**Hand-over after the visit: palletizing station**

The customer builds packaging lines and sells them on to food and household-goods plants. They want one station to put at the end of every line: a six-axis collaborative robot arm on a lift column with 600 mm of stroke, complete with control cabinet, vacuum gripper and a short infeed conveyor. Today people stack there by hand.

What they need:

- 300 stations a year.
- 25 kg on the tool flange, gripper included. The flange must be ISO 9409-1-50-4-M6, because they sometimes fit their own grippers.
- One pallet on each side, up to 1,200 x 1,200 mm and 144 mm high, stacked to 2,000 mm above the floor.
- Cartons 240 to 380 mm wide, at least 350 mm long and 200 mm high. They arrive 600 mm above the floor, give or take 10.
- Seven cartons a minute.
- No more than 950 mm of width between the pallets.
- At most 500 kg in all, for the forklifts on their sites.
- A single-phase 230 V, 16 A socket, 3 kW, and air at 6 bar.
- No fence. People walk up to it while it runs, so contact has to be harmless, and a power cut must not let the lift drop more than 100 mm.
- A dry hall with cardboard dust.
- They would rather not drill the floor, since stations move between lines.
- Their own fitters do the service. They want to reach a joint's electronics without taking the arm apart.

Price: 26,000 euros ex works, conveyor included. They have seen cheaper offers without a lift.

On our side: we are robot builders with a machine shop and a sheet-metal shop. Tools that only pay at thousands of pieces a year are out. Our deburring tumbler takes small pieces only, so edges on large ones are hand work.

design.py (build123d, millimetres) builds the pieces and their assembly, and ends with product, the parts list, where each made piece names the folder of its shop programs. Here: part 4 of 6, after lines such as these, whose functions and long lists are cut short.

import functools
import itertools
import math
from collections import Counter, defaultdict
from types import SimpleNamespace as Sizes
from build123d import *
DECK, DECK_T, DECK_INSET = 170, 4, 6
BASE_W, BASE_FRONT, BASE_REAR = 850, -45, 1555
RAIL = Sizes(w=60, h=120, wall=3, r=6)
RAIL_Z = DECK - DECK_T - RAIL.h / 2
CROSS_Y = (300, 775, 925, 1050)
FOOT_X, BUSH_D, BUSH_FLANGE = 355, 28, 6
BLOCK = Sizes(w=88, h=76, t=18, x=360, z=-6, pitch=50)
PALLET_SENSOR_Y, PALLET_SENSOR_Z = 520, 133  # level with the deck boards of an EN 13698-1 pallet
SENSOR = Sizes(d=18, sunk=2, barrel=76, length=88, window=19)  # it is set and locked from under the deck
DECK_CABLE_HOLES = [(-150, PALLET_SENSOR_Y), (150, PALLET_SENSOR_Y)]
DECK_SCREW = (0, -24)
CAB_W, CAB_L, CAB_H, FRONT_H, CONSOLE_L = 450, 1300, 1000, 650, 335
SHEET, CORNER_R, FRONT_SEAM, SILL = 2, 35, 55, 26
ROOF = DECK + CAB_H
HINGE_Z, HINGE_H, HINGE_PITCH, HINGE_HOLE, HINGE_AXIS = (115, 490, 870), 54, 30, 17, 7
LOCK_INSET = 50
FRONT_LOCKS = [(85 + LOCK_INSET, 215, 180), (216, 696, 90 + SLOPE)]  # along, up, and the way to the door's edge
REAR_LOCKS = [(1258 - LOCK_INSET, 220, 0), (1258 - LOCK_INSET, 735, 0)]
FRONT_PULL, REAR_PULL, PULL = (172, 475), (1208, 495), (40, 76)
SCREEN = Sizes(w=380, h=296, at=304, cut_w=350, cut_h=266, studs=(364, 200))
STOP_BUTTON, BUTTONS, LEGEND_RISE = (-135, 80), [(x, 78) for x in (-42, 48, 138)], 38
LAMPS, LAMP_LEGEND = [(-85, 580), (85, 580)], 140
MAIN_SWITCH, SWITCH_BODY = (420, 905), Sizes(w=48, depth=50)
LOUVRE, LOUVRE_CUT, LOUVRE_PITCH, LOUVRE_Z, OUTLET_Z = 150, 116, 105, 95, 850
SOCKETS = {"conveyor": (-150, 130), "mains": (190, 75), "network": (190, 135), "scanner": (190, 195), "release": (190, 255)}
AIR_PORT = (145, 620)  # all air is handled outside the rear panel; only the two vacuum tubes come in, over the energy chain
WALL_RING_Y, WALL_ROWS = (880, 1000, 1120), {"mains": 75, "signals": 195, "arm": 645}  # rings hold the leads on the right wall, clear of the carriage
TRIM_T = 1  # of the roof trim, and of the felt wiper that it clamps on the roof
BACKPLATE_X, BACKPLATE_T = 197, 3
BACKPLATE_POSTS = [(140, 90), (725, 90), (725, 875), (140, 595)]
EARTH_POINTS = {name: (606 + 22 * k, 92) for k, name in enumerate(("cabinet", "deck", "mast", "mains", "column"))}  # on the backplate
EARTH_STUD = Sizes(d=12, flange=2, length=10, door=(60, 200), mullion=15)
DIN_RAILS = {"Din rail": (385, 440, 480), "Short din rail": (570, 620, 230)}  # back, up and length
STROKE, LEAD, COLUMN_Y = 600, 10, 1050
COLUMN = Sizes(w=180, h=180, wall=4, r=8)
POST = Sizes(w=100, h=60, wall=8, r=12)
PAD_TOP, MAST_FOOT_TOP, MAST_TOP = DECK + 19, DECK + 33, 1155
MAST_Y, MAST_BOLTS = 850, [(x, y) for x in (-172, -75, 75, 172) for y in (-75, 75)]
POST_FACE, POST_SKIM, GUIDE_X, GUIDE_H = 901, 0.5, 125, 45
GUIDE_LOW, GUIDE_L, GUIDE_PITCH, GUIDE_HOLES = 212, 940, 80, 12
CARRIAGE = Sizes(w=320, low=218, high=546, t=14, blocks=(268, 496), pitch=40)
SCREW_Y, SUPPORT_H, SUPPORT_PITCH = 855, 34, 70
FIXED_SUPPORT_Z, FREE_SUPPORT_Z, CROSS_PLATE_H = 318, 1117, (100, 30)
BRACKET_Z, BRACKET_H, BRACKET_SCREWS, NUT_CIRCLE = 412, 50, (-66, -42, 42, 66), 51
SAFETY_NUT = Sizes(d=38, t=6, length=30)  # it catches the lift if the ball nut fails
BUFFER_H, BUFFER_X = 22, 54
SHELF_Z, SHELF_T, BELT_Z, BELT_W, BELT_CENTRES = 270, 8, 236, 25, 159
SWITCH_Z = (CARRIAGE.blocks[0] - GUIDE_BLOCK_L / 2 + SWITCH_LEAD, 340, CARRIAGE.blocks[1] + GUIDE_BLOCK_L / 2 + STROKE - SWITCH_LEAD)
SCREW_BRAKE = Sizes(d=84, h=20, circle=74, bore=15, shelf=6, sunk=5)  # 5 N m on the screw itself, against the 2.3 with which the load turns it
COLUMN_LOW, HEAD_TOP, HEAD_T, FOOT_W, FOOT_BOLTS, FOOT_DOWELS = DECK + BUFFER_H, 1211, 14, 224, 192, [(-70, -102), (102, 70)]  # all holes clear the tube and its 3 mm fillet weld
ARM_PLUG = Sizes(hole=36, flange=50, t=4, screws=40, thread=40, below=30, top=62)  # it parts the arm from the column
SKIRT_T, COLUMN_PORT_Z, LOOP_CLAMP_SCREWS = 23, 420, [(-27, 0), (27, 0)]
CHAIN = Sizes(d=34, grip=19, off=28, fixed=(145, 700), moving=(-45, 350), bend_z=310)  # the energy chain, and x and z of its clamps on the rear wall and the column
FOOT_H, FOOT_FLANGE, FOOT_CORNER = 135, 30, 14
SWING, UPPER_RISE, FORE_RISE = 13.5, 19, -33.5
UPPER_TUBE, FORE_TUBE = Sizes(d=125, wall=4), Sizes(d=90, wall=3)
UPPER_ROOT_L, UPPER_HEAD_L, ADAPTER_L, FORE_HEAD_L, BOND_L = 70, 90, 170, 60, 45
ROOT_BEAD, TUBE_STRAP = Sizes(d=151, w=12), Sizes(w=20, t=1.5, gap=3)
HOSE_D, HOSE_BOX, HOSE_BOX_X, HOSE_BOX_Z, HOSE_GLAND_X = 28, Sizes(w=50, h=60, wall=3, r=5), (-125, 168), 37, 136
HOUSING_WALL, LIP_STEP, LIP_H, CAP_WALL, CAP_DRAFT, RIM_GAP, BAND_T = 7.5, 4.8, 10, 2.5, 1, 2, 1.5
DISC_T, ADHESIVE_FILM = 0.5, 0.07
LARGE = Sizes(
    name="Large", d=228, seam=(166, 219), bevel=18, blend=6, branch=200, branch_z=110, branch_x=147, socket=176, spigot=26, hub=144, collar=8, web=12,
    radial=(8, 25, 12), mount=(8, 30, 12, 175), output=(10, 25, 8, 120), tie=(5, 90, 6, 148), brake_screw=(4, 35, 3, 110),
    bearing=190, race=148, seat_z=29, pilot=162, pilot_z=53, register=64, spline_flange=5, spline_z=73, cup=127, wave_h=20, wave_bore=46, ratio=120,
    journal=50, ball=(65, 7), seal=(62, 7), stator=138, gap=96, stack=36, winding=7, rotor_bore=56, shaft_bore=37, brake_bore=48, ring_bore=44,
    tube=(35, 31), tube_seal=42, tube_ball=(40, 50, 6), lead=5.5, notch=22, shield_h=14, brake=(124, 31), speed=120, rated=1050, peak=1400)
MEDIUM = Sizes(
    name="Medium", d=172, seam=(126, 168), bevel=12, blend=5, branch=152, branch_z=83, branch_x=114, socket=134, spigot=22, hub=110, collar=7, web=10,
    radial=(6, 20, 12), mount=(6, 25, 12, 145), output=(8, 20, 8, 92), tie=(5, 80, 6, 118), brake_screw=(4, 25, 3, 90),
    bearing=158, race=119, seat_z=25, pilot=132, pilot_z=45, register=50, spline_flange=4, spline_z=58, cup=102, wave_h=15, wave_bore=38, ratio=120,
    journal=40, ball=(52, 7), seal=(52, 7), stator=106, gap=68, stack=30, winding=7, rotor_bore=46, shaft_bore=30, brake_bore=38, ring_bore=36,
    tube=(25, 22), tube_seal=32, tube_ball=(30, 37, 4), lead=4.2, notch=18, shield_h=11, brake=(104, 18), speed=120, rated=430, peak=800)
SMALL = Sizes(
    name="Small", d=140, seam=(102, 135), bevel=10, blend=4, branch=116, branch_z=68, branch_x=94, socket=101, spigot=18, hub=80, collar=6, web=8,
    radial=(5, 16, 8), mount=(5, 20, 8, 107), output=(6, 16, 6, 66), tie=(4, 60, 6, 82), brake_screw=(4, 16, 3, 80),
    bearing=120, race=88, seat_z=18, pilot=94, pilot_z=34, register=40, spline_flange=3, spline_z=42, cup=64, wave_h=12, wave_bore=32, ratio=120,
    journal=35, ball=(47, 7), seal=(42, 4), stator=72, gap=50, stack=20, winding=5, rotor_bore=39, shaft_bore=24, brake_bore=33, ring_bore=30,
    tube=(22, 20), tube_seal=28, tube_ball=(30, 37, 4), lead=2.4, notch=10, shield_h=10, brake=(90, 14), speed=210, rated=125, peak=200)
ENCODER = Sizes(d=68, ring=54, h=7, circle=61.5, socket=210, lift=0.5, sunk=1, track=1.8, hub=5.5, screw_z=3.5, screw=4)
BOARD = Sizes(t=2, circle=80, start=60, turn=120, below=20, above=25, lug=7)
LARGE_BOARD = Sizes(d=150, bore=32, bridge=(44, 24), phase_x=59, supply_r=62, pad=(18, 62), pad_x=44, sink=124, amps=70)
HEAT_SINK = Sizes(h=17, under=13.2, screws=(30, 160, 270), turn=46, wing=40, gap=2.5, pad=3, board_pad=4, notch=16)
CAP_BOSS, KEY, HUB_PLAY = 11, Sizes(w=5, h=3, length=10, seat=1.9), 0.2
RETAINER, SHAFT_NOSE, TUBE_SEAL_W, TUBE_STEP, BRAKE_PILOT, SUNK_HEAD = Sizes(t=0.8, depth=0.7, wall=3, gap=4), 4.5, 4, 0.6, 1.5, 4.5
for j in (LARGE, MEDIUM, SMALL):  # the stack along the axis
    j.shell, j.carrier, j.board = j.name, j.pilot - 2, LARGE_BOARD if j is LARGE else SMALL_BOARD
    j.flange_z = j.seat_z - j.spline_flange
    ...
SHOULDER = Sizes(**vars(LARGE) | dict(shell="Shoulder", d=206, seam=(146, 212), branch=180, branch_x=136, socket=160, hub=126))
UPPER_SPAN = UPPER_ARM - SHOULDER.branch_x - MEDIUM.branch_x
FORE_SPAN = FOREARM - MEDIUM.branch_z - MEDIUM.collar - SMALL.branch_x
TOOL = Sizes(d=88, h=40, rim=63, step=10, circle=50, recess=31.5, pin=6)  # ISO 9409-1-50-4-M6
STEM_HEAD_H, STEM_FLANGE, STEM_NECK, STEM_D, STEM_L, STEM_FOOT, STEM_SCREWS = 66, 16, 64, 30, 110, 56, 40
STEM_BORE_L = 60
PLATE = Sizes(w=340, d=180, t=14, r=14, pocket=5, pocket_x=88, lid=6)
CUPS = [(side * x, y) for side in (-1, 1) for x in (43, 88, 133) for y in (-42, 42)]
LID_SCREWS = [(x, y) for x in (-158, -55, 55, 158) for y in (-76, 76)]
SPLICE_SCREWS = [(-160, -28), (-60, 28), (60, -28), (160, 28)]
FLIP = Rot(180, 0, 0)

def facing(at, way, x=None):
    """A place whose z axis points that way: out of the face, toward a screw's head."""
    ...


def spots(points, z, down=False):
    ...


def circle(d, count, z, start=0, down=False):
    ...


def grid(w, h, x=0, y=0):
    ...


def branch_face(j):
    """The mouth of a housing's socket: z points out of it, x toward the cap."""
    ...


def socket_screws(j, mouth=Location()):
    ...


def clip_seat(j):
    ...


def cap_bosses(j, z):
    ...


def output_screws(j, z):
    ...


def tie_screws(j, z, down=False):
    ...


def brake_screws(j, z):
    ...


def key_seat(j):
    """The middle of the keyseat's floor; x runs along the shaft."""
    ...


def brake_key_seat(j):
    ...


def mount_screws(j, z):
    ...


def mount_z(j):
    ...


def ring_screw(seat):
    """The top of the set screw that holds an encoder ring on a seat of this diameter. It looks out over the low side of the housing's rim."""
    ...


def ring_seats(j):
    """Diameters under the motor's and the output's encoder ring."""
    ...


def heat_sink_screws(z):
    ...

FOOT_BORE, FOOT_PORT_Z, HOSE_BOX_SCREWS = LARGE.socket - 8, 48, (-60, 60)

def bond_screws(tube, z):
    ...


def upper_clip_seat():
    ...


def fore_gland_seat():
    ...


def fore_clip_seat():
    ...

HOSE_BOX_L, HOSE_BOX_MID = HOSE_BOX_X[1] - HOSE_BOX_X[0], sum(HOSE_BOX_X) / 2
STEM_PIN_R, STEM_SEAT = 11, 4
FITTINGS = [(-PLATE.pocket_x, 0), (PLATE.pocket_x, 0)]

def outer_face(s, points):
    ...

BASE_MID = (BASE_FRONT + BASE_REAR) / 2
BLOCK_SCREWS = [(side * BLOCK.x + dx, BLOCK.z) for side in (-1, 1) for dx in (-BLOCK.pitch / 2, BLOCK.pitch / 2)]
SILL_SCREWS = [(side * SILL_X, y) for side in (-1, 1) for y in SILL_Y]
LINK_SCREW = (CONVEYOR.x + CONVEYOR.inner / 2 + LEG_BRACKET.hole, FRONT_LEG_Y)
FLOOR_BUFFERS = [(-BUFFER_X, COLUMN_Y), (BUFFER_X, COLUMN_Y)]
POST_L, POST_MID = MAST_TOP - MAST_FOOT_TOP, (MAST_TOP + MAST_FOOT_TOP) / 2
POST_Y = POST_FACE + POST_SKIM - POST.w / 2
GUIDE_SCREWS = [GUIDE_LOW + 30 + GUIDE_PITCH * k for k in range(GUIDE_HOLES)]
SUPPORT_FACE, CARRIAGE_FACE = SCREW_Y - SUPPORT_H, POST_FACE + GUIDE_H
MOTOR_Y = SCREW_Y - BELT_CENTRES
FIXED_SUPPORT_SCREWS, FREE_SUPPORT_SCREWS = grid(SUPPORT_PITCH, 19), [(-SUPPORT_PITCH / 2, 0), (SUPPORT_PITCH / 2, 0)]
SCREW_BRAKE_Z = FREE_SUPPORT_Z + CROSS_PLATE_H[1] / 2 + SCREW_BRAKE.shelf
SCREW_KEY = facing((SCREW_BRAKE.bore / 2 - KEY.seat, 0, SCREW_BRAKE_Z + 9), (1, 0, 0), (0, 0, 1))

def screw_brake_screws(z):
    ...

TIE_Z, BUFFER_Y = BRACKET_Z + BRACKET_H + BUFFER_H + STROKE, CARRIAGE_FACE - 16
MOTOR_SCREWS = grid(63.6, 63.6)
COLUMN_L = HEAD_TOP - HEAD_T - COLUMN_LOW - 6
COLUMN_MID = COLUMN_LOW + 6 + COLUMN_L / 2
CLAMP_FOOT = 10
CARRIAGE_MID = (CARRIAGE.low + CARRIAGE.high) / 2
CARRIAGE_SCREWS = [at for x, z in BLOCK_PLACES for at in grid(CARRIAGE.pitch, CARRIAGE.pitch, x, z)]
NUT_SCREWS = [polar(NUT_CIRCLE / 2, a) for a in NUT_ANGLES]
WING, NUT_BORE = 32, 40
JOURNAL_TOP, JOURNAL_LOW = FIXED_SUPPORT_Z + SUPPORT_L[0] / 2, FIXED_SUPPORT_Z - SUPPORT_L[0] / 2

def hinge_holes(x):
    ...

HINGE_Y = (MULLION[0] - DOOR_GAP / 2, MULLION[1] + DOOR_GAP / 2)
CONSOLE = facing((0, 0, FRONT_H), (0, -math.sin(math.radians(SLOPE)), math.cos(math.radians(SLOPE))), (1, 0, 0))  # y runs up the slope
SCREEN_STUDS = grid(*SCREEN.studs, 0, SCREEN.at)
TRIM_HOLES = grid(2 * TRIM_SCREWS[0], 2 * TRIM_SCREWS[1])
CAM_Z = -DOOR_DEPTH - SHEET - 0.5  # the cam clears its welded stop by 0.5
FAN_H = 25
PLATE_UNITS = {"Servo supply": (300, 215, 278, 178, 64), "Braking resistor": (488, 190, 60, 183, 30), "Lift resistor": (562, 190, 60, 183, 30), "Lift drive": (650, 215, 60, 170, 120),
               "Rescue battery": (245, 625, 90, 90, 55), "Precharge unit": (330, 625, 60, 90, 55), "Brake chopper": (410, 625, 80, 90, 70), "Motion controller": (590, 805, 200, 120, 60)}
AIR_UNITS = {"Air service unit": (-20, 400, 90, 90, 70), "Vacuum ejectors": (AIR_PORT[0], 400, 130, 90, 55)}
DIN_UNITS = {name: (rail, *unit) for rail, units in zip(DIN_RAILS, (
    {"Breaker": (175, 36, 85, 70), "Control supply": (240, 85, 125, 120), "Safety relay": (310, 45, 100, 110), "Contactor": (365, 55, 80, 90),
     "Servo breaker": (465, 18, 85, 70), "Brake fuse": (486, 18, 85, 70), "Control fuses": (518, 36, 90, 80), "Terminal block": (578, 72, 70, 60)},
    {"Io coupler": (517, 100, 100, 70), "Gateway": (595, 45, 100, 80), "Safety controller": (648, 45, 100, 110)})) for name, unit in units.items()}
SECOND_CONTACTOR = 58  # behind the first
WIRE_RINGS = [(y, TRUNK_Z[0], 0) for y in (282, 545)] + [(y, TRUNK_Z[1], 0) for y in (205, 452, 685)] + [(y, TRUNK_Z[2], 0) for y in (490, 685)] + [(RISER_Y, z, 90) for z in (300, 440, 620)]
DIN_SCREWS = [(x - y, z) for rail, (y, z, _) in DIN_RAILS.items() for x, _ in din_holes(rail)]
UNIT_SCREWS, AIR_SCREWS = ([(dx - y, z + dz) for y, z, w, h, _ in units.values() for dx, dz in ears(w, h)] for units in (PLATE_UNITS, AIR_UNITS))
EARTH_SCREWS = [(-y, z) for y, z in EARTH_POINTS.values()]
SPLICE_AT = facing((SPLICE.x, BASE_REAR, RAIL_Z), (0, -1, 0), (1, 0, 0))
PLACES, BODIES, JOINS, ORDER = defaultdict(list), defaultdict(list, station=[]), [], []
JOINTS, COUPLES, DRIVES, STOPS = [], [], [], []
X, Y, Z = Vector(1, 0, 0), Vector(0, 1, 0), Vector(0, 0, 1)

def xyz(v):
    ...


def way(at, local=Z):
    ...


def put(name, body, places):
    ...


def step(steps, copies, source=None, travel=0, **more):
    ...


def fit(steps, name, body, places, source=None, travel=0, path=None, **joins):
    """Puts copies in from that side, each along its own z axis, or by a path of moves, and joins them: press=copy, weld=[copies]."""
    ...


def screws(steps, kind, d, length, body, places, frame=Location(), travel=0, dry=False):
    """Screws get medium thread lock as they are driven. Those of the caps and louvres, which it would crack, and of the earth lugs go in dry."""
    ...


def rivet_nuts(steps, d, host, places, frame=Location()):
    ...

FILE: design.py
def earth_stud(steps, body, host, at, path=None):
    """It is welded on before coating, and masked; it holds one lug and nothing else."""
    fit(steps, "Earth stud", body, at, travel=15, path=path, weld=host)
    for name, z in (("Earth lug", 0), ("Nut M5", 1.5)):
        fit(steps, name, body, at * Pos(0, 0, EARTH_STUD.flange + z), travel=15, path=path)


def bring(steps, name, own, source, travel):
    steps.append({"group": name, "steps": own})
    step(steps, ["@" + name], source, travel)


def hinge(name, on, moves, at, axis=None, **more):
    JOINTS.append({"name": name, "type": "hinge", "on": on, "moves": moves, "at": xyz(at.position), "axis": xyz(axis or way(at)), **more})


def stand_on_feet(steps, bushes, name="Levelling foot"):
    floor = [Pos(at.position.X, at.position.Y, 0) for at in bushes]
    for at, bush in zip(floor, bushes):
        foot = []
        fit(foot, name, "station", at)
        fit(foot, "Thin nut M16", "station", bush * Pos(0, 0, -BUSH_FLANGE - 8), Z, 50)
        bring(steps, f"{name.lower()} {len(PLACES[name])}", foot, -Z, 40)


STUDS = {"deck": facing((100, EARTH_POINTS["deck"][0], DECK), Z, -Y), "mast": facing((GUIDE_X, POST_Y - POST.w / 2, 300), -Y, -X),
         "column": facing((30, COLUMN_Y + COLUMN.w / 2, COLUMN_PORT_Z), Y, Z), "cabinet": facing((CAB_W / 2 - SHEET, 540, DECK + 40), -X, Z)}  # each lug points along y


def fit_base():
    s, frame = [], lambda x, y, turn: Pos(x, y, RAIL_Z) * Rot(0, 0, turn)
    ends = [frame(0, BASE_FRONT + RAIL.w / 2, 0), frame(0, BASE_REAR - RAIL.w / 2, 180)]
    left = fit(s, "Side rail", "station", frame((RAIL.w - BASE_W) / 2, BASE_MID, -90))
    front = fit(s, "Front rail", "station", ends[0], -Y, 80, weld=left)
    rear = fit(s, "Rear rail", "station", ends[1], Y, 80, weld=left)
    right = fit(s, "Right side rail", "station", frame((BASE_W - RAIL.w) / 2, BASE_MID, 90), X, 80, weld=[front, rear])
    crosses = fit(s, "Cross member", "station", [frame(0, y, 0) for y in CROSS_Y], Z, 130, weld=[left, right])
    bushes = [end * Pos(x, 0, -RAIL.h / 2) for end in ends for x in (-FOOT_X, FOOT_X)]
    fit(s, "Foot bush", "station", bushes[:2], -Z, 20, weld=front)
    fit(s, "Foot bush", "station", bushes[2:], -Z, 20, weld=rear)
    deck = fit(s, "Deck", "station", Pos(0, 0, DECK - DECK_T), Z, 20, weld=[left, right, front, rear, *crosses])
    fit(s, "Column pad", "station", Pos(0, MAST_Y, DECK), Z, 30, weld=deck)
    earth_stud(s, "station", deck, STUDS["deck"])
    # All four feet are anchored to the floor on site before the arm runs; the front ones are delivered with their lugs turned in under the deck.
    stand_on_feet(s, bushes, "Anchor foot")
    rivet_nuts(s, 8, deck, spots(SILL_SCREWS, DECK))
    rivet_nuts(s, 8, rear, spots(SPLICE_SCREWS[2:], 0, down=True), SPLICE_AT)
    rivet_nuts(s, 6, front, outer_face(RAIL, BLOCK_SCREWS), ends[0])
    rivet_nuts(s, 6, deck, spots(FLOOR_BUFFERS + [LINK_SCREW, DECK_SCREW], DECK))
    fit(s, "Front block", "station", [ends[0] * at for at in outer_face(RAIL, [(-BLOCK.x, BLOCK.z), (BLOCK.x, BLOCK.z)])], travel=30)
    screws(s, "Cap", 6, 16, "station", [at * Pos(0, 0, BLOCK.t - 9) for at in outer_face(RAIL, BLOCK_SCREWS)], ends[0])
    for side in (-1, 1):
        rail_face = facing((side * BASE_W / 2, PALLET_SENSOR_Y, PALLET_SENSOR_Z), X * side)
        fit(s, "Pallet sensor", "station", rail_face * Pos(0, 0, -SENSOR.sunk), -X * side, RAIL.w + 5)
        fit(s, "Sensor nut", "station", rail_face * Pos(0, 0, -RAIL.w) * FLIP, travel=35)
    screws(s, "Button", 6, 12, "station", [Pos(*DECK_SCREW, DECK)])
    fit(s, "Grommet", "station", spots(DECK_CABLE_HOLES, DECK), travel=12, snap=deck)
    ORDER.extend(s)


FIXED_CLAMP = facing((CHAIN.fixed[0], CAB_L - SHEET, CHAIN.fixed[1]), -Y, X)
MOVING_CLAMP = facing((CHAIN.moving[0], COLUMN_Y + COLUMN.w / 2, CHAIN.moving[1]), Y, -X)

def fit_lift():
    upright = lambda x, y, z: facing((x, y, z), -X, Z)
    rearward = lambda x, y, z: facing((x, y, z), Y, X)
    mast = []
    foot = fit(mast, "Mast foot", "station", Pos(0, MAST_Y, PAD_TOP))
    posts = [fit(mast, name, "station", upright(side * GUIDE_X, POST_Y, POST_MID), Z, 20, weld=foot) for name, side in (("Switch post", -1), ("Mast post", 1))]
    lower = fit(mast, "Lower cross plate", "station", rearward(0, SUPPORT_FACE, FIXED_SUPPORT_Z), -Y, 30, weld=posts)
    tie = fit(mast, "Mast tie", "station", Pos(0, SCREW_Y, TIE_Z), Z, 90, weld=posts)
    upper = fit(mast, "Upper cross plate", "station", rearward(0, SUPPORT_FACE, FREE_SUPPORT_Z), -Y, 30, weld=posts)
    fit(mast, "Brake shelf", "station", Pos(0, SCREW_Y, SCREW_BRAKE_Z), Z, 30, weld=[*posts, upper])
    fit(mast, "Motor shelf", "station", Pos(0, MOTOR_Y, SHELF_Z), -Y, 20, weld=lower)
    earth_stud(mast, "station", posts[1], STUDS["mast"])
    bring(ORDER, "mast", mast, Z, 30)
    screws(ORDER, "Cap", 12, 30, "station", spots(MAST_BOLTS, MAST_FOOT_TOP), Pos(0, MAST_Y, 0))
    fit(ORDER, "Guide rail", "station", [Pos(side * GUIDE_X, POST_FACE, GUIDE_LOW) for side in (-1, 1)], Y, 30)
    screws(ORDER, "Cap", 8, 25, "station", [rearward(side * GUIDE_X, POST_FACE + 14, z) for side in (-1, 1) for z in GUIDE_SCREWS])
    for z in CARRIAGE.blocks:
        fit(ORDER, "Guide block", "column", [Pos(side * GUIDE_X, POST_FACE, z) for side in (-1, 1)], Z, GUIDE_LOW + GUIDE_L + 55 - z)
    switches = [upright(-GUIDE_X - POST.h / 2, POST_FACE - 26, z) for z in SWITCH_Z]
    fit(ORDER, "Limit switch", "station", switches, travel=20)
    screws(ORDER, "Cap", 4, 20, "station", [at * Pos(x, 0, 12) for at in switches for x in (-6, 6)])

    drive, axis = [], Pos(0, SCREW_Y, 0)
    screw, ball_nut = put("Ball screw", "lift screw", axis)[0], put("Ball nut", "column", axis * Pos(0, 0, BRACKET_Z))[0]
    step(drive, [screw, ball_nut] + put("Safety nut", "column", axis * Pos(0, 0, BRACKET_Z - 12)))
    fit(drive, "Nut bracket", "column", axis * Pos(0, 0, BRACKET_Z), Z, 740)
    screws(drive, "Cap", 6, 30, "column", spots(NUT_SCREWS, BRACKET_Z - 12 - SAFETY_NUT.t, down=True), axis)
    upper_buffers = fit(drive, "Buffer", "column", spots([(side * BUFFER_X, BUFFER_Y) for side in (-1, 1)], BRACKET_Z + BRACKET_H), travel=15)
    for name, z, side, travel in (("Fixed support", FIXED_SUPPORT_Z, -Z, 120), ("Free support", FREE_SUPPORT_Z, Z, 60)):
        ring = put(name + " ring", "lift screw", axis * Pos(0, 0, z))
        step(drive, put(name, "station", axis * Pos(0, 0, z)) + ring, side, travel)
        JOINS.append([ring[0], screw, "press"])  # the screw's ground seats are drawn at their nominal size
    fit(drive, "Bearing nut", "lift screw", axis * Pos(0, 0, JOURNAL_LOW - 11), -Z, 70)
    driven = fit(drive, "Screw pulley", "lift screw", axis * Pos(0, 0, BELT_Z), -Z, 40, clamp=screw)
    bring(ORDER, "ball screw", drive, Y, 160)
    holes = [(x, FIXED_SUPPORT_Z + z) for x, z in FIXED_SUPPORT_SCREWS] + [(x, FREE_SUPPORT_Z) for x, _ in FREE_SUPPORT_SCREWS]
    screws(ORDER, "Cap", 8, 60, "station", [rearward(x, SCREW_Y + 16, z) for x, z in holes])
    fit(ORDER, "Key", "lift screw", axis * SCREW_KEY, travel=6, press=screw)
    on_shelf = axis * Pos(0, 0, SCREW_BRAKE_Z)
    disc = put("Screw brake disc", "lift screw", on_shelf)
    step(ORDER, put("Screw brake magnet", "station", on_shelf) + disc, Z, 25)
    JOINS.append([disc[0], screw, "press"])
    screws(ORDER, "Cap", 4, 20, "station", screw_brake_screws(SCREW_BRAKE.h - SCREW_BRAKE.sunk), on_shelf)
    lower_buffers = fit(ORDER, "Buffer", "station", spots(FLOOR_BUFFERS, DECK), travel=15)

    column = []
    tube = fit(column, "Column", "column", upright(0, COLUMN_Y, COLUMN_MID))
    floor = fit(column, "Column floor", "column", Pos(0, COLUMN_Y, COLUMN_LOW), -Z, 20, weld=tube)
    head = fit(column, "Column head", "column", Pos(0, COLUMN_Y, HEAD_TOP), Z, 30, weld=tube)
    fit(column, "Column skirt", "column", Pos(0, COLUMN_Y, HEAD_TOP - HEAD_T), -Z, COLUMN_L + 20, glue=head)
    fit(column, "Carriage plate", "column", facing((0, CARRIAGE_FACE, CARRIAGE_MID), -Y, X), -Y, 30, weld=tube)
    earth_stud(column, "column", tube, STUDS["column"])
    fit(column, "Dowel 8x24", "column", [Pos(x, COLUMN_Y + y, HEAD_TOP - 12) for x, y in FOOT_DOWELS], Z, 20, press=head)
    fit(column, "Grommet", "column", [rearward(CHAIN.moving[0], COLUMN_Y + COLUMN.w / 2, COLUMN_PORT_Z + dz) for dz in (0, 40)], travel=12, snap=tube)
    fit(column, "Loop clamp", "column", MOVING_CLAMP, travel=10)
    screws(column, "Button", 5, 16, "column", spots(LOOP_CLAMP_SCREWS, CLAMP_FOOT), MOVING_CLAMP)
    bring(ORDER, "column", column, Y, 60)
    behind = [rearward(x, CARRIAGE_FACE + CARRIAGE.t, z) for x, z in CARRIAGE_SCREWS]
    fit(ORDER, "Washer M8", "column", behind, travel=10)
    screws(ORDER, "Cap", 8, 25, "column", [at * Pos(0, 0, 1.6) for at in behind])
    screws(ORDER, "Cap", 8, 45, "column", [facing((x, CARRIAGE_FACE - WING, BRACKET_Z + BRACKET_H / 2), -Y) for x in BRACKET_SCREWS])

    motor, seat = [], Pos(0, MOTOR_Y, SHELF_Z + SHELF_T)
    case, shaft = put("Lift motor", "station", seat)[0], put("Lift motor shaft", "lift rotor", seat)[0]
    step(motor, [case, shaft])
    driver = fit(motor, "Motor pulley", "lift rotor", Pos(0, MOTOR_Y, BELT_Z), -Z, 40, clamp=shaft)
    bring(ORDER, "lift motor", motor, Z, 60)
    toothed = put("Lift belt", "station", Pos(0, MOTOR_Y, BELT_Z))
    step(ORDER, toothed, in_place="wound")  # an endless belt, laid on from below while the loose motor stands on its pilot, slid toward the screw
    screws(ORDER, "Cap", 6, 25, "station", spots(MOTOR_SCREWS, 8), seat)
    for name, z in (("Washer M6", -SHELF_T), ("Nut M6", -SHELF_T - 1.6)):
        fit(ORDER, name, "station", [seat * at for at in spots(MOTOR_SCREWS, z, down=True)], travel=12)

    JOINTS.append({"name": "lift", "type": "slide", "on": "station", "moves": "column", "at": [0, POST_FACE + 20, CARRIAGE_MID], "axis": [0, 0, 1], "range": [0, STROKE]})
    hinge("lift screw", "station", "lift screw", axis * Pos(0, 0, FIXED_SUPPORT_Z))
    hinge("lift rotor", "station", "lift rotor", seat)
    COUPLES.append({"follows": "lift screw", "drive": "lift", "ratio": -360 / LEAD, "between": [screw, ball_nut], "unit": True})
    COUPLES.append({"follows": "lift rotor", "drive": "lift screw", "between": [driver, driven], "belt": toothed[0]})
    STOPS.extend([{"joint": "lift", "at": 0, "between": [floor, lower_buffers[0]]}, {"joint": "lift", "at": STROKE, "between": [upper_buffers[0], tie]}])
    DRIVES.append({"joint": "lift", "by": [case, shaft], "rated": 3000, "peak": 8000, "speed": 250, "brake": True})


CABINET = Pos(0, 0, DECK)
LEFT_WALL, RIGHT_WALL = facing((-CAB_W / 2, 0, DECK), X, Y), facing((CAB_W / 2, 0, DECK), -X, -Y)
REAR_WALL, FRONT_WALL = facing((0, CAB_L, DECK), -Y, X), facing((0, 0, DECK), Y, -X)
BACK, REAR_OUTSIDE = facing((BACKPLATE_X, 0, DECK), -X, -Y), facing((0, CAB_L, DECK), Y, -X)
EARTH_LUGS = {name: BACK * Pos(-y, z, 0) * Rot(0, 0, 180) for name, (y, z) in EARTH_POINTS.items()}


def through_panel(steps, name, body, at, travel=60, nut_name="Panel nut", over=0, nut_path=None, **parts):
    """A part through a sheet whose outside is at, with its nut behind; parts are the other pieces of the same unit."""
    copies = put(name, body, at * Pos(0, 0, over))
    for other, other_body in parts.items():
        copies += put(other.replace("_", " "), other_body, at)
    step(steps, copies, way(at), travel)
    fit(steps, nut_name, body, at * Pos(0, 0, -SHEET) * FLIP, travel=travel, path=nut_path)
    return copies


def fit_backplate(steps):
    plate = []
    sheet = fit(plate, "Backplate", "station", BACK)
    rivet_nuts(plate, 5, sheet, spots(UNIT_SCREWS + DIN_SCREWS + EARTH_SCREWS, 0), BACK)
    for name, (y, z, w, h, _) in PLATE_UNITS.items():
        fit(plate, name, "station", BACK * Pos(-y, z, 0), travel=20)
    screws(plate, "Button", 5, 8, "station", spots(UNIT_SCREWS, 2), BACK)
    fit(plate, "Earth lug", "station", list(EARTH_LUGS.values()), travel=12)
    screws(plate, "Button", 5, 12, "station", spots(EARTH_SCREWS, 1.5), BACK, dry=True)
    rails = {name: fit(plate, name, "station", BACK * Pos(-y, z, 0), travel=20) for name, (y, z, _) in DIN_RAILS.items()}
    screws(plate, "Button", 5, 8, "station", spots(DIN_SCREWS, 1), BACK)
    for name, (rail, y, *_) in DIN_UNITS.items():
        for dy in (0, SECOND_CONTACTOR) if name == "Contactor" else (0,):
            fit(plate, name, "station", BACK * Pos(-y - dy, DIN_RAILS[rail][1], 0), travel=20, snap=rails[rail])
    fit(plate, "Wire ring", "station", [BACK * Pos(-y, z, 0) * Rot(0, 0, turn) for y, z, turn in WIRE_RINGS], travel=20, glue=sheet)
    bring(steps, "backplate", plate, -X, 440)
    screws(steps, "Button", 6, 12, "station", spots([(-y, z) for y, z in BACKPLATE_POSTS], 0), BACK)


def strap_studs(hinge_y, side):
    """Where a door's earth strap ends: on the mullion, and on the door."""
    return [LEFT_WALL * Pos(hinge_y + side * dy, EARTH_STUD.door[1], SHEET) for dy in (-EARTH_STUD.mullion, EARTH_STUD.door[0])]


def hinge_screws(steps, body, y, travel):
    screws(steps, "Button", 5, 8, body, spots(hinge_holes(y), SHEET), LEFT_WALL, travel)


def fit_door(cabinet, name, hinge_y, side, locks, pull, stops):
    """side is the way from the hinges to the door's free edge."""
    s, body, outside = [], name.lower(), lambda y, z: LEFT_WALL * Pos(y, z, 0) * FLIP
    leaf = fit(s, name, body, LEFT_WALL)
    earth_stud(s, body, leaf, strap_studs(hinge_y, side)[1])
    for z in HINGE_Z:
        at = outside(hinge_y, z) * Pos(0, 0, HINGE_AXIS)
        step(s, put("Door leaf", body, at * Rot(0, 0, 90 - 90 * side)) + put("Wall leaf", "station", at * Rot(0, 0, 90 + 90 * side)), -X, 20)
    hinge_screws(s, body, hinge_y + side * HINGE_HOLE, 20)
    fit(s, "Door pull", body, outside(*pull), travel=24, snap=leaf)
    turns, cams = {}, []
    for k, (y, z, angle) in enumerate(locks, 1):
        at, lock = LEFT_WALL * Pos(y, z, 0) * Rot(0, 0, angle) * FLIP, f"{body} lock {k}"
        barrel = through_panel(s, "Cam lock", body, at, 25, Lock_insert=lock)
        hinge(lock, body, lock, at, range=[0, 90], holds_by=barrel)
        turns[lock] = 90
        cams.append((lock, at))
    bring(cabinet, body, s, -X, 40)
    hinge_screws(cabinet, "station", hinge_y - side * HINGE_HOLE, 60)
    for lock, at in cams:
        fit(cabinet, "Lock cam", lock, at, X, 50)
        screws(cabinet, "Button", 5, 8, lock, [Pos(0, 0, CAM_Z - 3) * FLIP], at, 50)
    hinge(body, "station", body, outside(hinge_y, HINGE_Z[1]) * Pos(0, 0, HINGE_AXIS), Z * side, range=[0, 100], after=turns, holds_by="hand")
    STOPS.append({"joint": body, "at": 0, "between": [leaf, stops[0]]})


def fit_cabinet():
    s = []
    right = fit(s, "Right wall", "station", RIGHT_WALL)
    fit(s, "Backplate post", "station", [RIGHT_WALL * Pos(-y, z, SHEET) for y, z in BACKPLATE_POSTS], travel=10, weld=right)
    front = fit(s, "Front panel", "station", CABINET, -Y, 20, weld=right)
    rear = fit(s, "Rear panel", "station", REAR_WALL, Y, 40, weld=right)
    left = fit(s, "Left wall", "station", LEFT_WALL, -X, 40, weld=[front, rear])
    stops = [fit(s, "Door stop", "station", [LEFT_WALL * Pos(y, z, SHEET) * Rot(0, 0, a) * Pos(LOCK_INSET, 0, 0) for y, z, a in locks], X, 20, weld=left) for locks in (FRONT_LOCKS, REAR_LOCKS)]
    roof = fit(s, "Roof", "station", CABINET, Z, 20, weld=[left, right, front, rear])
    earth_stud(s, "station", right, STUDS["cabinet"])
    for y, side in zip(HINGE_Y, (-1, 1)):
        earth_stud(s, "station", left, strap_studs(y, side)[0], [X * 40, Y * 120, -X * 120])
    console = CABINET * CONSOLE
    screen = [put(name, "station", console * Pos(0, SCREEN.at))[0] for name in ("Touchscreen", "Screen gasket", "Screen glass")]
    step(s, screen, way(console), 55)
    JOINS.extend([[*screen[:2], "glue"], [*screen[1:], "glue"]])
    fit(s, "Nut M4", "station", [console * at for at in spots(SCREEN_STUDS, -SHEET, down=True)], travel=70)
    fit(s, "Stop collar", "station", console * Pos(*STOP_BUTTON), travel=10)
    through_panel(s, "Emergency stop", "station", console * Pos(*STOP_BUTTON), 50, over=3)
    for x, y in BUTTONS:
        through_panel(s, "Push button", "station", console * Pos(x, y), 35, "Thin nut M16x1")
    legends = [console * Pos(x, y + LEGEND_RISE) for x, y in BUTTONS] + [Pos(x, y - LAMP_LEGEND, ROOF) for x, y in LAMPS]
    fit(s, "Legend plate", "station", legends, travel=10, glue=roof)
    for x, y in LAMPS:
        through_panel(s, "Lamp base", "station", Pos(x, y, ROOF), 35, Lamp_dome="station")
    switch = RIGHT_WALL * Pos(-MAIN_SWITCH[0], MAIN_SWITCH[1]) * FLIP
    fit(s, "Main switch", "station", switch, -X, 20)
    step(s, put("Switch plate", "station", switch) + put("Switch knob", "station", switch), X, 20)
    for name, at in zip(("Panel socket", "Mains inlet", "Panel socket", "Panel socket", "Release switch"), spots(SOCKETS.values(), 0, down=True)):
        through_panel(s, name, "station", REAR_WALL * at, 50, nut_path=[-Y * 200, Z * 60, -X * CAB_W])
    fit(s, "Wall grommet", "station", REAR_WALL * Pos(*AIR_PORT) * FLIP, travel=12, snap=rear)
    for name, (x, z, *_) in AIR_UNITS.items():
        fit(s, name, "station", REAR_OUTSIDE * Pos(-x, z), travel=20)
    screws(s, "Button", 5, 12, "station", spots(AIR_SCREWS, 2), REAR_OUTSIDE)
    fit(s, "Nut M5", "station", [REAR_OUTSIDE * at for at in spots(AIR_SCREWS, -SHEET, down=True)], travel=12)
    fit(s, "Wall ring", "station", [RIGHT_WALL * Pos(-y, z, SHEET) for y in WALL_RING_Y for z in WALL_ROWS.values()], path=[-X * 60, Z * 60, -X * CAB_W], glue=right)
    inlet, outlet = FRONT_WALL * Pos(0, LOUVRE_Z), REAR_WALL * Pos(0, OUTLET_Z)
    fit(s, "Louvre", "station", [at * FLIP for at in (inlet, outlet)], travel=20)
    fit(s, "Fan", "station", inlet * Pos(0, 0, SHEET), travel=20)
    screws(s, "Button", 4, 35, "station", spots(grid(LOUVRE_PITCH, LOUVRE_PITCH), SHEET + FAN_H), inlet, dry=True)
    screws(s, "Button", 4, 10, "station", spots(grid(LOUVRE_PITCH, LOUVRE_PITCH), SHEET), outlet, dry=True)
    fit(s, "Loop clamp", "station", FIXED_CLAMP, travel=30)
    screws(s, "Button", 5, 20, "station", spots(LOOP_CLAMP_SCREWS, -SHEET, down=True), FIXED_CLAMP)
    fit(s, "Nut M5", "station", [FIXED_CLAMP * at for at in spots(LOOP_CLAMP_SCREWS, CLAMP_FOOT)], travel=45)
    fit_backplate(s)
    fit_door(s, "Front door", HINGE_Y[0], -1, FRONT_LOCKS, FRONT_PULL, stops[0])
    fit_door(s, "Rear door", HINGE_Y[1], 1, REAR_LOCKS, REAR_PULL, stops[1])
    bring(ORDER, "cabinet", s, Z, HEAD_TOP + 30 - DECK)
    screws(ORDER, "Cap", 8, 16, "station", spots(SILL_SCREWS, DECK + SHEET))  # from inside, through the open doors
    for name, z in (("Column wiper", ROOF), ("Roof trim", ROOF + TRIM_T)):
        for turn in (0, 180):
            fit(ORDER, name, "station", Pos(0, COLUMN_Y, z) * Rot(0, 0, turn), X if turn == 0 else -X, 140)
    screws(ORDER, "Button", 4, 6, "station", spots(TRIM_HOLES, 2 * TRIM_T), Pos(0, COLUMN_Y, ROOF))


# The frames of the arm: CASE[n] is the housing of joint n, OUT[n] its output.
FOOT = Pos(0, COLUMN_Y, HEAD_TOP)
CASE, OUT = {}, {}
OUT[1] = FOOT * Pos(0, 0, FOOT_H + LARGE.collar)
CASE[1] = OUT[1] * Rot(0, 0, 180 + SWING)
OUT[2] = CASE[1] * branch_face(LARGE) * Pos(0, 0, LARGE.collar)
CASE[2] = OUT[2] * Rot(0, 0, 90 - UPPER_RISE)
UPPER = CASE[2] * branch_face(SHOULDER)
UPPER_END = UPPER * Pos(0, 0, UPPER_SPAN) * FLIP
CASE[3] = UPPER_END * branch_face(MEDIUM).inverse()
OUT[3] = CASE[3] * Rot(0, 0, UPPER_RISE - FORE_RISE)
OUT[4] = CASE[4] = OUT[3] * Pos(0, 0, -MEDIUM.collar) * branch_face(MEDIUM).inverse()
FORE = OUT[4] * Pos(0, 0, -MEDIUM.collar) * FLIP
FORE_END = FORE * Pos(0, 0, FORE_SPAN) * Rot(0, 180, 0)
CASE[5] = FORE_END * branch_face(SMALL).inverse()
OUT[5] = CASE[5] * Rot(0, 0, -90 - FORE_RISE)
CASE[6] = OUT[5] * Pos(0, 0, -SMALL.collar) * branch_face(SMALL).inverse()
OUT[6] = CASE[6] * Rot(0, 0, -SWING)
TOOL_FACE = OUT[6] * Pos(0, 0, -TOOL.h)
LID = TOOL_FACE * Pos(0, 0, -STEM_HEAD_H - STEM_L)
CUP_FACE = -PLATE.lid - PLATE.t
# The controller keeps the arm clear of the cabinet, the conveyor and itself within these ranges.
# joint: name, size, body of its housing, body of its output, range from the pose
AXES = {1: ("base", LARGE, "shoulder", "column", (-180 - SWING, 180 - SWING)),
        2: ("shoulder", SHOULDER, "upper arm", "shoulder", (UPPER_RISE - 270, UPPER_RISE + 90)),
        3: ("elbow", MEDIUM, "upper arm", "elbow", (FORE_RISE - UPPER_RISE - 165, FORE_RISE - UPPER_RISE + 165)),
        4: ("forearm roll", MEDIUM, "elbow", "forearm", (-180, 180)),
        5: ("wrist pitch", SMALL, "forearm", "wrist", (-180, 180)),
        6: ("tool roll", SMALL, "wrist", "gripper", (-180, 180))}


def joint_module(n):
    """The steps that build joint n: its cartridge, the housing round it, then brake, encoders and board from the cap's side."""
    name, j, fixed, turning, limits = AXES[n]
    case, out, spinning, up = CASE[n], OUT[n], name + " rotor", way(CASE[n])
    sized = lambda what: f"{j.shell if what in ('housing', 'heat sink', 'wall pad') else j.name} {what}"
    shared = lambda what: f"Large {what}" if j.board is LARGE_BOARD else what.capitalize()
    cartridge, spindle, flange_set, cooling, s = [], [], [], [], []

    def ball_bearing(steps, kind, body, z, source, travel):
        rings = put(kind + " outer", fixed, case * Pos(0, 0, z)) + put(kind + " inner", body, case * Pos(0, 0, z))
        step(steps, rings, source, travel)
        return rings[1]

    def clamped_ring(k, kind, body, travel):
        at = case * Pos(0, 0, j.ring_z[k])
        copy = fit(s, sized(kind), body, at, up, travel)
        screws(s, "Set", 3, ENCODER.screw, body, ring_screw(ring_seats(j)[k]), at)
        return copy

    holder = fit(cartridge, sized("carrier"), fixed, case)
    fit(cartridge, sized("shaft seal"), fixed, case, -up, 12, press=holder)
    fit(cartridge, sized("wave spring"), fixed, case, up, j.shield_z - j.front_z + 7)
    coils = fit(cartridge, sized("stator"), fixed, case, up, j.stack + 3 * j.winding + 8, glue=holder)
    shaft = fit(spindle, sized("rotor shaft"), spinning, case)
    magnets = fit(spindle, sized("rotor"), spinning, case, up, j.encoder_z - j.stack_z + 12, glue=shaft)
    front = ball_bearing(spindle, sized("bearing"), spinning, j.front_z, -up, j.front_z - j.wave_z + 15)
    fit(spindle, sized("tube seal"), spinning, case, -up, 8, press=shaft)
    bring(cartridge, name + " spindle", spindle, up, j.shield_z - j.wave_z + 10)
    fit(cartridge, sized("shield"), fixed, case, up, j.encoder_z - j.rear_z + 12)
    rear = ball_bearing(cartridge, sized("bearing"), spinning, j.rear_z, up, j.encoder_z - j.rear_z + 12)
    fit(cartridge, sized("bearing retaining ring"), spinning, case, up, j.encoder_z - j.rear_z + 5, snap=shaft)
    fit(cartridge, "Key", spinning, [case * key_seat(j), case * brake_key_seat(j)], travel=6, press=shaft)  # their P9 seats are drawn at the key's size
    wave = fit(cartridge, sized("wave generator"), spinning, case, -up, j.wave_h + 12)
    fit(cartridge, sized("generator retaining ring"), spinning, case, -up, 8, snap=shaft)
    flex = put(sized("flexspline"), turning, out)[0]
    step(cartridge, put(sized("outer ring"), fixed, case) + put(sized("circular spline"), fixed, case) + put(sized("inner ring"), turning, out) + [flex], -up, j.wave_h + 12)
    # The tie screws carry only the motor's torque. The joint's goes through the mount screws, class 12.9, which pass the circular spline's flange.
    screws(cartridge, "Cap", *j.tie[:2], fixed, tie_screws(j, j.tie_z), case)

    shell = fit(s, sized("housing"), fixed, case)
    bring(s, name + " cartridge", cartridge, -up, j.encoder_z + 15)
    screws(s, "Cap", *j.mount[:2], fixed, mount_screws(j, mount_z(j)), case)
    fit(s, sized("bearing sleeve"), fixed, case, up, j.encoder_z - j.rear_z + 5)
    disc = put(sized("brake disc"), spinning, case)
    step(s, put(sized("brake magnet"), fixed, case) + disc, up, j.seam[1] + LIP_H - j.brake_z + 5)
    JOINS.extend([copy, shaft, "press"] for copy in (front, rear))
    screws(s, "Cap", *j.brake_screw[:2], fixed, brake_screws(j, j.encoder_z - SUNK_HEAD), case, j.brake_screw[1] + 8)
    clamped_ring(0, "motor encoder ring", spinning, 45)
    fit(s, sized("dust seal"), fixed, case, -up, 10, press=shell)
    plate = fit(flange_set, "Tool flange" if n == 6 else sized("output flange"), turning, out)
    fit(flange_set, sized("cable tube"), turning, out, up, j.web + 8, glue=plate)
    fit(flange_set, "Dowel 6x12", turning, out * Pos(j.output[3] / 2, 0, -6), up, 12, press=plate)
    bring(s, name + " output", flange_set, -up, j.encoder_z + 30)
    screws(s, "Cap", *j.output[:2], turning, output_screws(j, -j.web), out)
    fit(s, "Encoder head", fixed, case * Pos(0, 0, j.head_z), up, 50)
    ring = clamped_ring(1, "output encoder ring", turning, 40)
    fit(s, "Encoder head", fixed, case * Pos(0, 0, j.head_z + ENCODER.h), up, 40)
    fit(s, "Board standoff", fixed, [case * at for at in cap_bosses(j, j.encoder_z)], up, 40)
    on_brake = case * Pos(0, 0, j.encoder_z)
    wing = on_brake * Rot(0, 0, HEAT_SINK.turn)
    cooler = fit(cooling, sized("heat sink"), fixed, wing)
    fit(cooling, sized("wall pad"), fixed, wing, way(wing, X), 10, glue=cooler)
    bring(s, name + " heat sink", cooling, up, 45)
    screws(s, "Cap", 4, 20, fixed, heat_sink_screws(HEAT_SINK.h - SUNK_HEAD), on_brake, 28)
    screws(s, "Cap", 3, 20, fixed, circle(ENCODER.circle, 2, j.head_z + 2 * ENCODER.h), case, 28)
    JOINS.append([ball_bearing(s, shared("tube bearing"), turning, j.head_z + 2 * ENCODER.h, up, 30), ring, "press"])
    fit(s, shared("thermal pad"), fixed, on_brake * Rot(0, 0, BOARD.turn), up, 20, glue=cooler)
    board = fit(s, shared("drive board"), fixed, case * Pos(0, 0, j.board_z) * Rot(0, 0, BOARD.turn), up, 20)
    fit(s, "Cable bush", fixed, case * Pos(0, 0, j.board_z + BOARD.t), up, 25, glue=board)
    fit(s, "Cap standoff", fixed, [case * at for at in cap_bosses(j, j.board_z + BOARD.t)], up, 15)

    parent, child, sign = (turning, fixed, 1) if n < 3 else (fixed, turning, -1)
    hinge(name, parent, child, case * Pos(0, 0, j.seat_z / 2), range=list(limits))
    hinge(spinning, fixed, spinning, case * Pos(0, 0, j.stack_z))
    COUPLES.append({"follows": spinning, "drive": name, "ratio": sign * j.ratio, "between": [wave, flex], "unit": True})
    DRIVES.append({"joint": name, "by": [coils, magnets], "rated": j.rated, "peak": j.peak, "speed": 150 if n == 4 else j.speed, "brake": True})
    return s


def close_joint(n):
    """Seal, cap and foil go on last, when the arm is together and its leads and tubes are connected."""
    _, j, body, _, _ = AXES[n]
    case, travel = CASE[n], j.height - j.seam[0] + 5
    shell = f"{j.shell} housing-{sum(AXES[k][1] is j for k in range(1, n + 1))}"
    if n < 6:  # the last joint's bore carries only the vacuum tubes
        tie = put("Wrist cable tie" if n > 3 else "Cable tie", body, case * Pos(0, 0, j.board_z + BOARD.t))
        step(ORDER, tie, in_place="tied")
        JOINS.append([tie[0], f"Cable bush-{n}", "tie"])
    fit(ORDER, f"{j.shell} cap seal", body, case, travel=travel, glue=shell)
    lid = fit(ORDER, f"{j.shell} cap", body, case, travel=travel)
    screws(ORDER, "Cap", 4, 10, body, cap_bosses(j, j.height - CAP_BOSS + CAP_WALL), case, dry=True)
    face = fit(ORDER, f"{j.shell} cap disc", body, case * Pos(0, 0, j.height + ADHESIVE_FILM), travel=10, glue=lid)
    if j is SHOULDER:
        fit(ORDER, "Shoulder bezel", body, case * Pos(0, 0, j.height + ADHESIVE_FILM + DISC_T), travel=12, glue=face)


def plug(name, own, j, mouth, body, source):
    """Plugs a group on at a socket, screws it fast and covers the screws."""
    bring(ORDER, name, own, source, j.spigot + 10)
    screws(ORDER, "Flat", *j.radial[:2], body, socket_screws(j, mouth))
    step(ORDER, put(f"{j.shell} band", body, mouth), in_place="opened")


def tube_link(body, start, end, names, tube, root_l, head_l, first=BOND_L / 2):
    s = []
    root = fit(s, names[0], body, start)
    pipe = fit(s, names[1], body, start * Pos(0, 0, root_l - BOND_L), way(start), BOND_L + 5, glue=root)
    fit(s, names[2], body, end, way(start), BOND_L + 5, glue=pipe)
    screws(s, "Flat", 5, 12, body, bond_screws(tube, root_l - BOND_L + first), start)
    screws(s, "Flat", 5, 12, body, bond_screws(tube, head_l - BOND_L / 2), end)
    return s


SHOULDER_CLIP = CASE[2] * clip_seat(SHOULDER)
UPPER_CLIP, FORE_CLIP = UPPER_END * upper_clip_seat() * Rot(0, 0, 90), FORE * fore_clip_seat() * Rot(0, 0, 90)
FORE_GLAND = FORE_END * fore_gland_seat()
HOSE_BOX_AT = FOOT * Pos(HOSE_BOX_MID, (FOOT_W + HOSE_BOX.w) / 2, HOSE_BOX_Z)
BOX_GLAND = FOOT * facing((HOSE_GLAND_X, FOOT_W / 2, HOSE_BOX_Z), -Y)

def fit_arm():
    fit(ORDER, "Arm socket", "column", FOOT, Z, ARM_PLUG.below + 5)
    screws(ORDER, "Cap", 4, 16, "column", spots(grid(ARM_PLUG.screws, ARM_PLUG.screws), ARM_PLUG.t), FOOT)
    fit(ORDER, "Arm foot", "column", FOOT, Z, 30)
    screws(ORDER, "Cap", 12, 40, "column", spots(grid(FOOT_BOLTS, FOOT_BOLTS), FOOT_FLANGE - 3), FOOT)
    duct = []
    box = fit(duct, "Hose box", "column", HOSE_BOX_AT)
    fit(duct, "Box grommet", "column", FOOT * facing((0, FOOT_W / 2, FOOT_PORT_Z), -Y), travel=10, snap=box)
    bring(ORDER, "hose box", duct, Y, 20)
    screws(ORDER, "Cap", 6, 12, "column", [facing((x, FOOT_W / 2 + HOSE_BOX.wall, 18), Y) for x in HOSE_BOX_SCREWS], FOOT, 65)
    fit(ORDER, "Hose gland", "column", BOX_GLAND, travel=12)
    step(ORDER, put("Gland nut", "column", BOX_GLAND * Pos(0, 0, -HOSE_BOX.wall) * FLIP), path=[xyz(Y * 10), xyz(X * 70)])
    fit(ORDER, "Tube plug", "column", [HOSE_BOX_AT * facing((side * HOSE_BOX_L / 2, 0, 0), X * side, Y) for side in (-1, 1)], travel=16, press=box)
    mouth = lambda n: CASE[n] * branch_face(AXES[n][1])
    fit(ORDER, "Arm plug", "column", FOOT, Z, FOOT_H)  # on the base joint's leads, while that hangs over the foot
    plug("base joint", joint_module(1), LARGE, FOOT * Pos(0, 0, FOOT_H), "column", Z)
    plug("shoulder joint", joint_module(2), LARGE, mouth(1), "shoulder", way(mouth(1)))
    upper = tube_link("upper arm", UPPER, UPPER_END, ("Upper arm root", "Upper arm tube", "Upper arm head"), UPPER_TUBE, UPPER_ROOT_L, UPPER_HEAD_L)
    strap = put("Tube strap", "upper arm", UPPER_END * Pos(0, 0, UPPER_HEAD_L + TUBE_STRAP.gap))
    step(upper, strap, in_place="wound")
    JOINS.append([strap[0], "Upper arm tube-1", "glue"])
    plug("upper arm", upper, SHOULDER, mouth(2), "upper arm", way(UPPER))
    plug("elbow joint", joint_module(3), MEDIUM, mouth(3), "upper arm", way(UPPER))
    plug("forearm roll joint", joint_module(4), MEDIUM, mouth(4), "elbow", -way(mouth(4)))
    fore = tube_link("forearm", FORE, FORE_END, ("Forearm adapter", "Forearm tube", "Forearm head"), FORE_TUBE, ADAPTER_L, FORE_HEAD_L, BOND_L / 2 + 4)
    plug("forearm", fore, MEDIUM, FORE * FLIP, "forearm", way(FORE))
    plug("wrist pitch joint", joint_module(5), SMALL, mouth(5), "forearm", way(FORE))
    plug("tool roll joint", joint_module(6), SMALL, mouth(6), "wrist", -way(mouth(6)))
    for at, body in ((SHOULDER_CLIP, "upper arm"), (UPPER_CLIP, "upper arm"), (FORE_CLIP, "forearm")):
        fit(ORDER, "Hose clip", body, at, travel=10)
        screws(ORDER, "Button", 6, 12, body, [Pos(0, 0, 5)], at, 55)  # its low head lies under the hose
    fit(ORDER, "Hose elbow", "forearm", FORE_GLAND, travel=18)
    for n in AXES:
        close_joint(n)


def fit_gripper():
    stem, plate, g = [], [], "gripper"
    head = fit(stem, "Stem head", g, TOOL_FACE)
    fit(stem, "Dowel 6x12", g, TOOL_FACE * Pos(TOOL.circle / 2, 0, -6), Z, 12, press=head)
    fit(stem, "Dowel 4x10", g, TOOL_FACE * Pos(0, STEM_PIN_R, STEM_SEAT - STEM_HEAD_H - 5), -Z, 12, press=head)
    bring(ORDER, "stem head", stem, -Z, 15)
    screws(ORDER, "Cap", 6, 45, g, circle(TOOL.circle, 4, -35, 45, down=True), TOOL_FACE, 80)
    fit(ORDER, "Stem", g, TOOL_FACE * Pos(0, 0, -STEM_HEAD_H), -Z, 12)
    screws(ORDER, "Cap", 10, 70, g, [Pos(0, 0, STEM_BORE_L) * FLIP], LID, STEM_BORE_L + 72)
    base = fit(plate, "Gripper plate", g, LID * Pos(0, 0, -PLATE.lid))
    fit(plate, "Gripper lid", g, LID, Z, 10, glue=base)  # flange sealant closes the chambers, and parts them from each other
    screws(plate, "Button", 5, 16, g, spots(LID_SCREWS, 0), LID)
    fit(plate, "Tube fitting", g, [LID * at for at in spots(FITTINGS, 0)], Z, 12)
    bring(ORDER, "gripper plate", plate, -Z, 30)
    screws(ORDER, "Cap", 6, 30, g, circle(STEM_SCREWS, 4, CUP_FACE, 45, down=True), LID)
    fit(ORDER, "Suction cup", g, [LID * at for at in spots(CUPS, CUP_FACE)], -Z, 15)
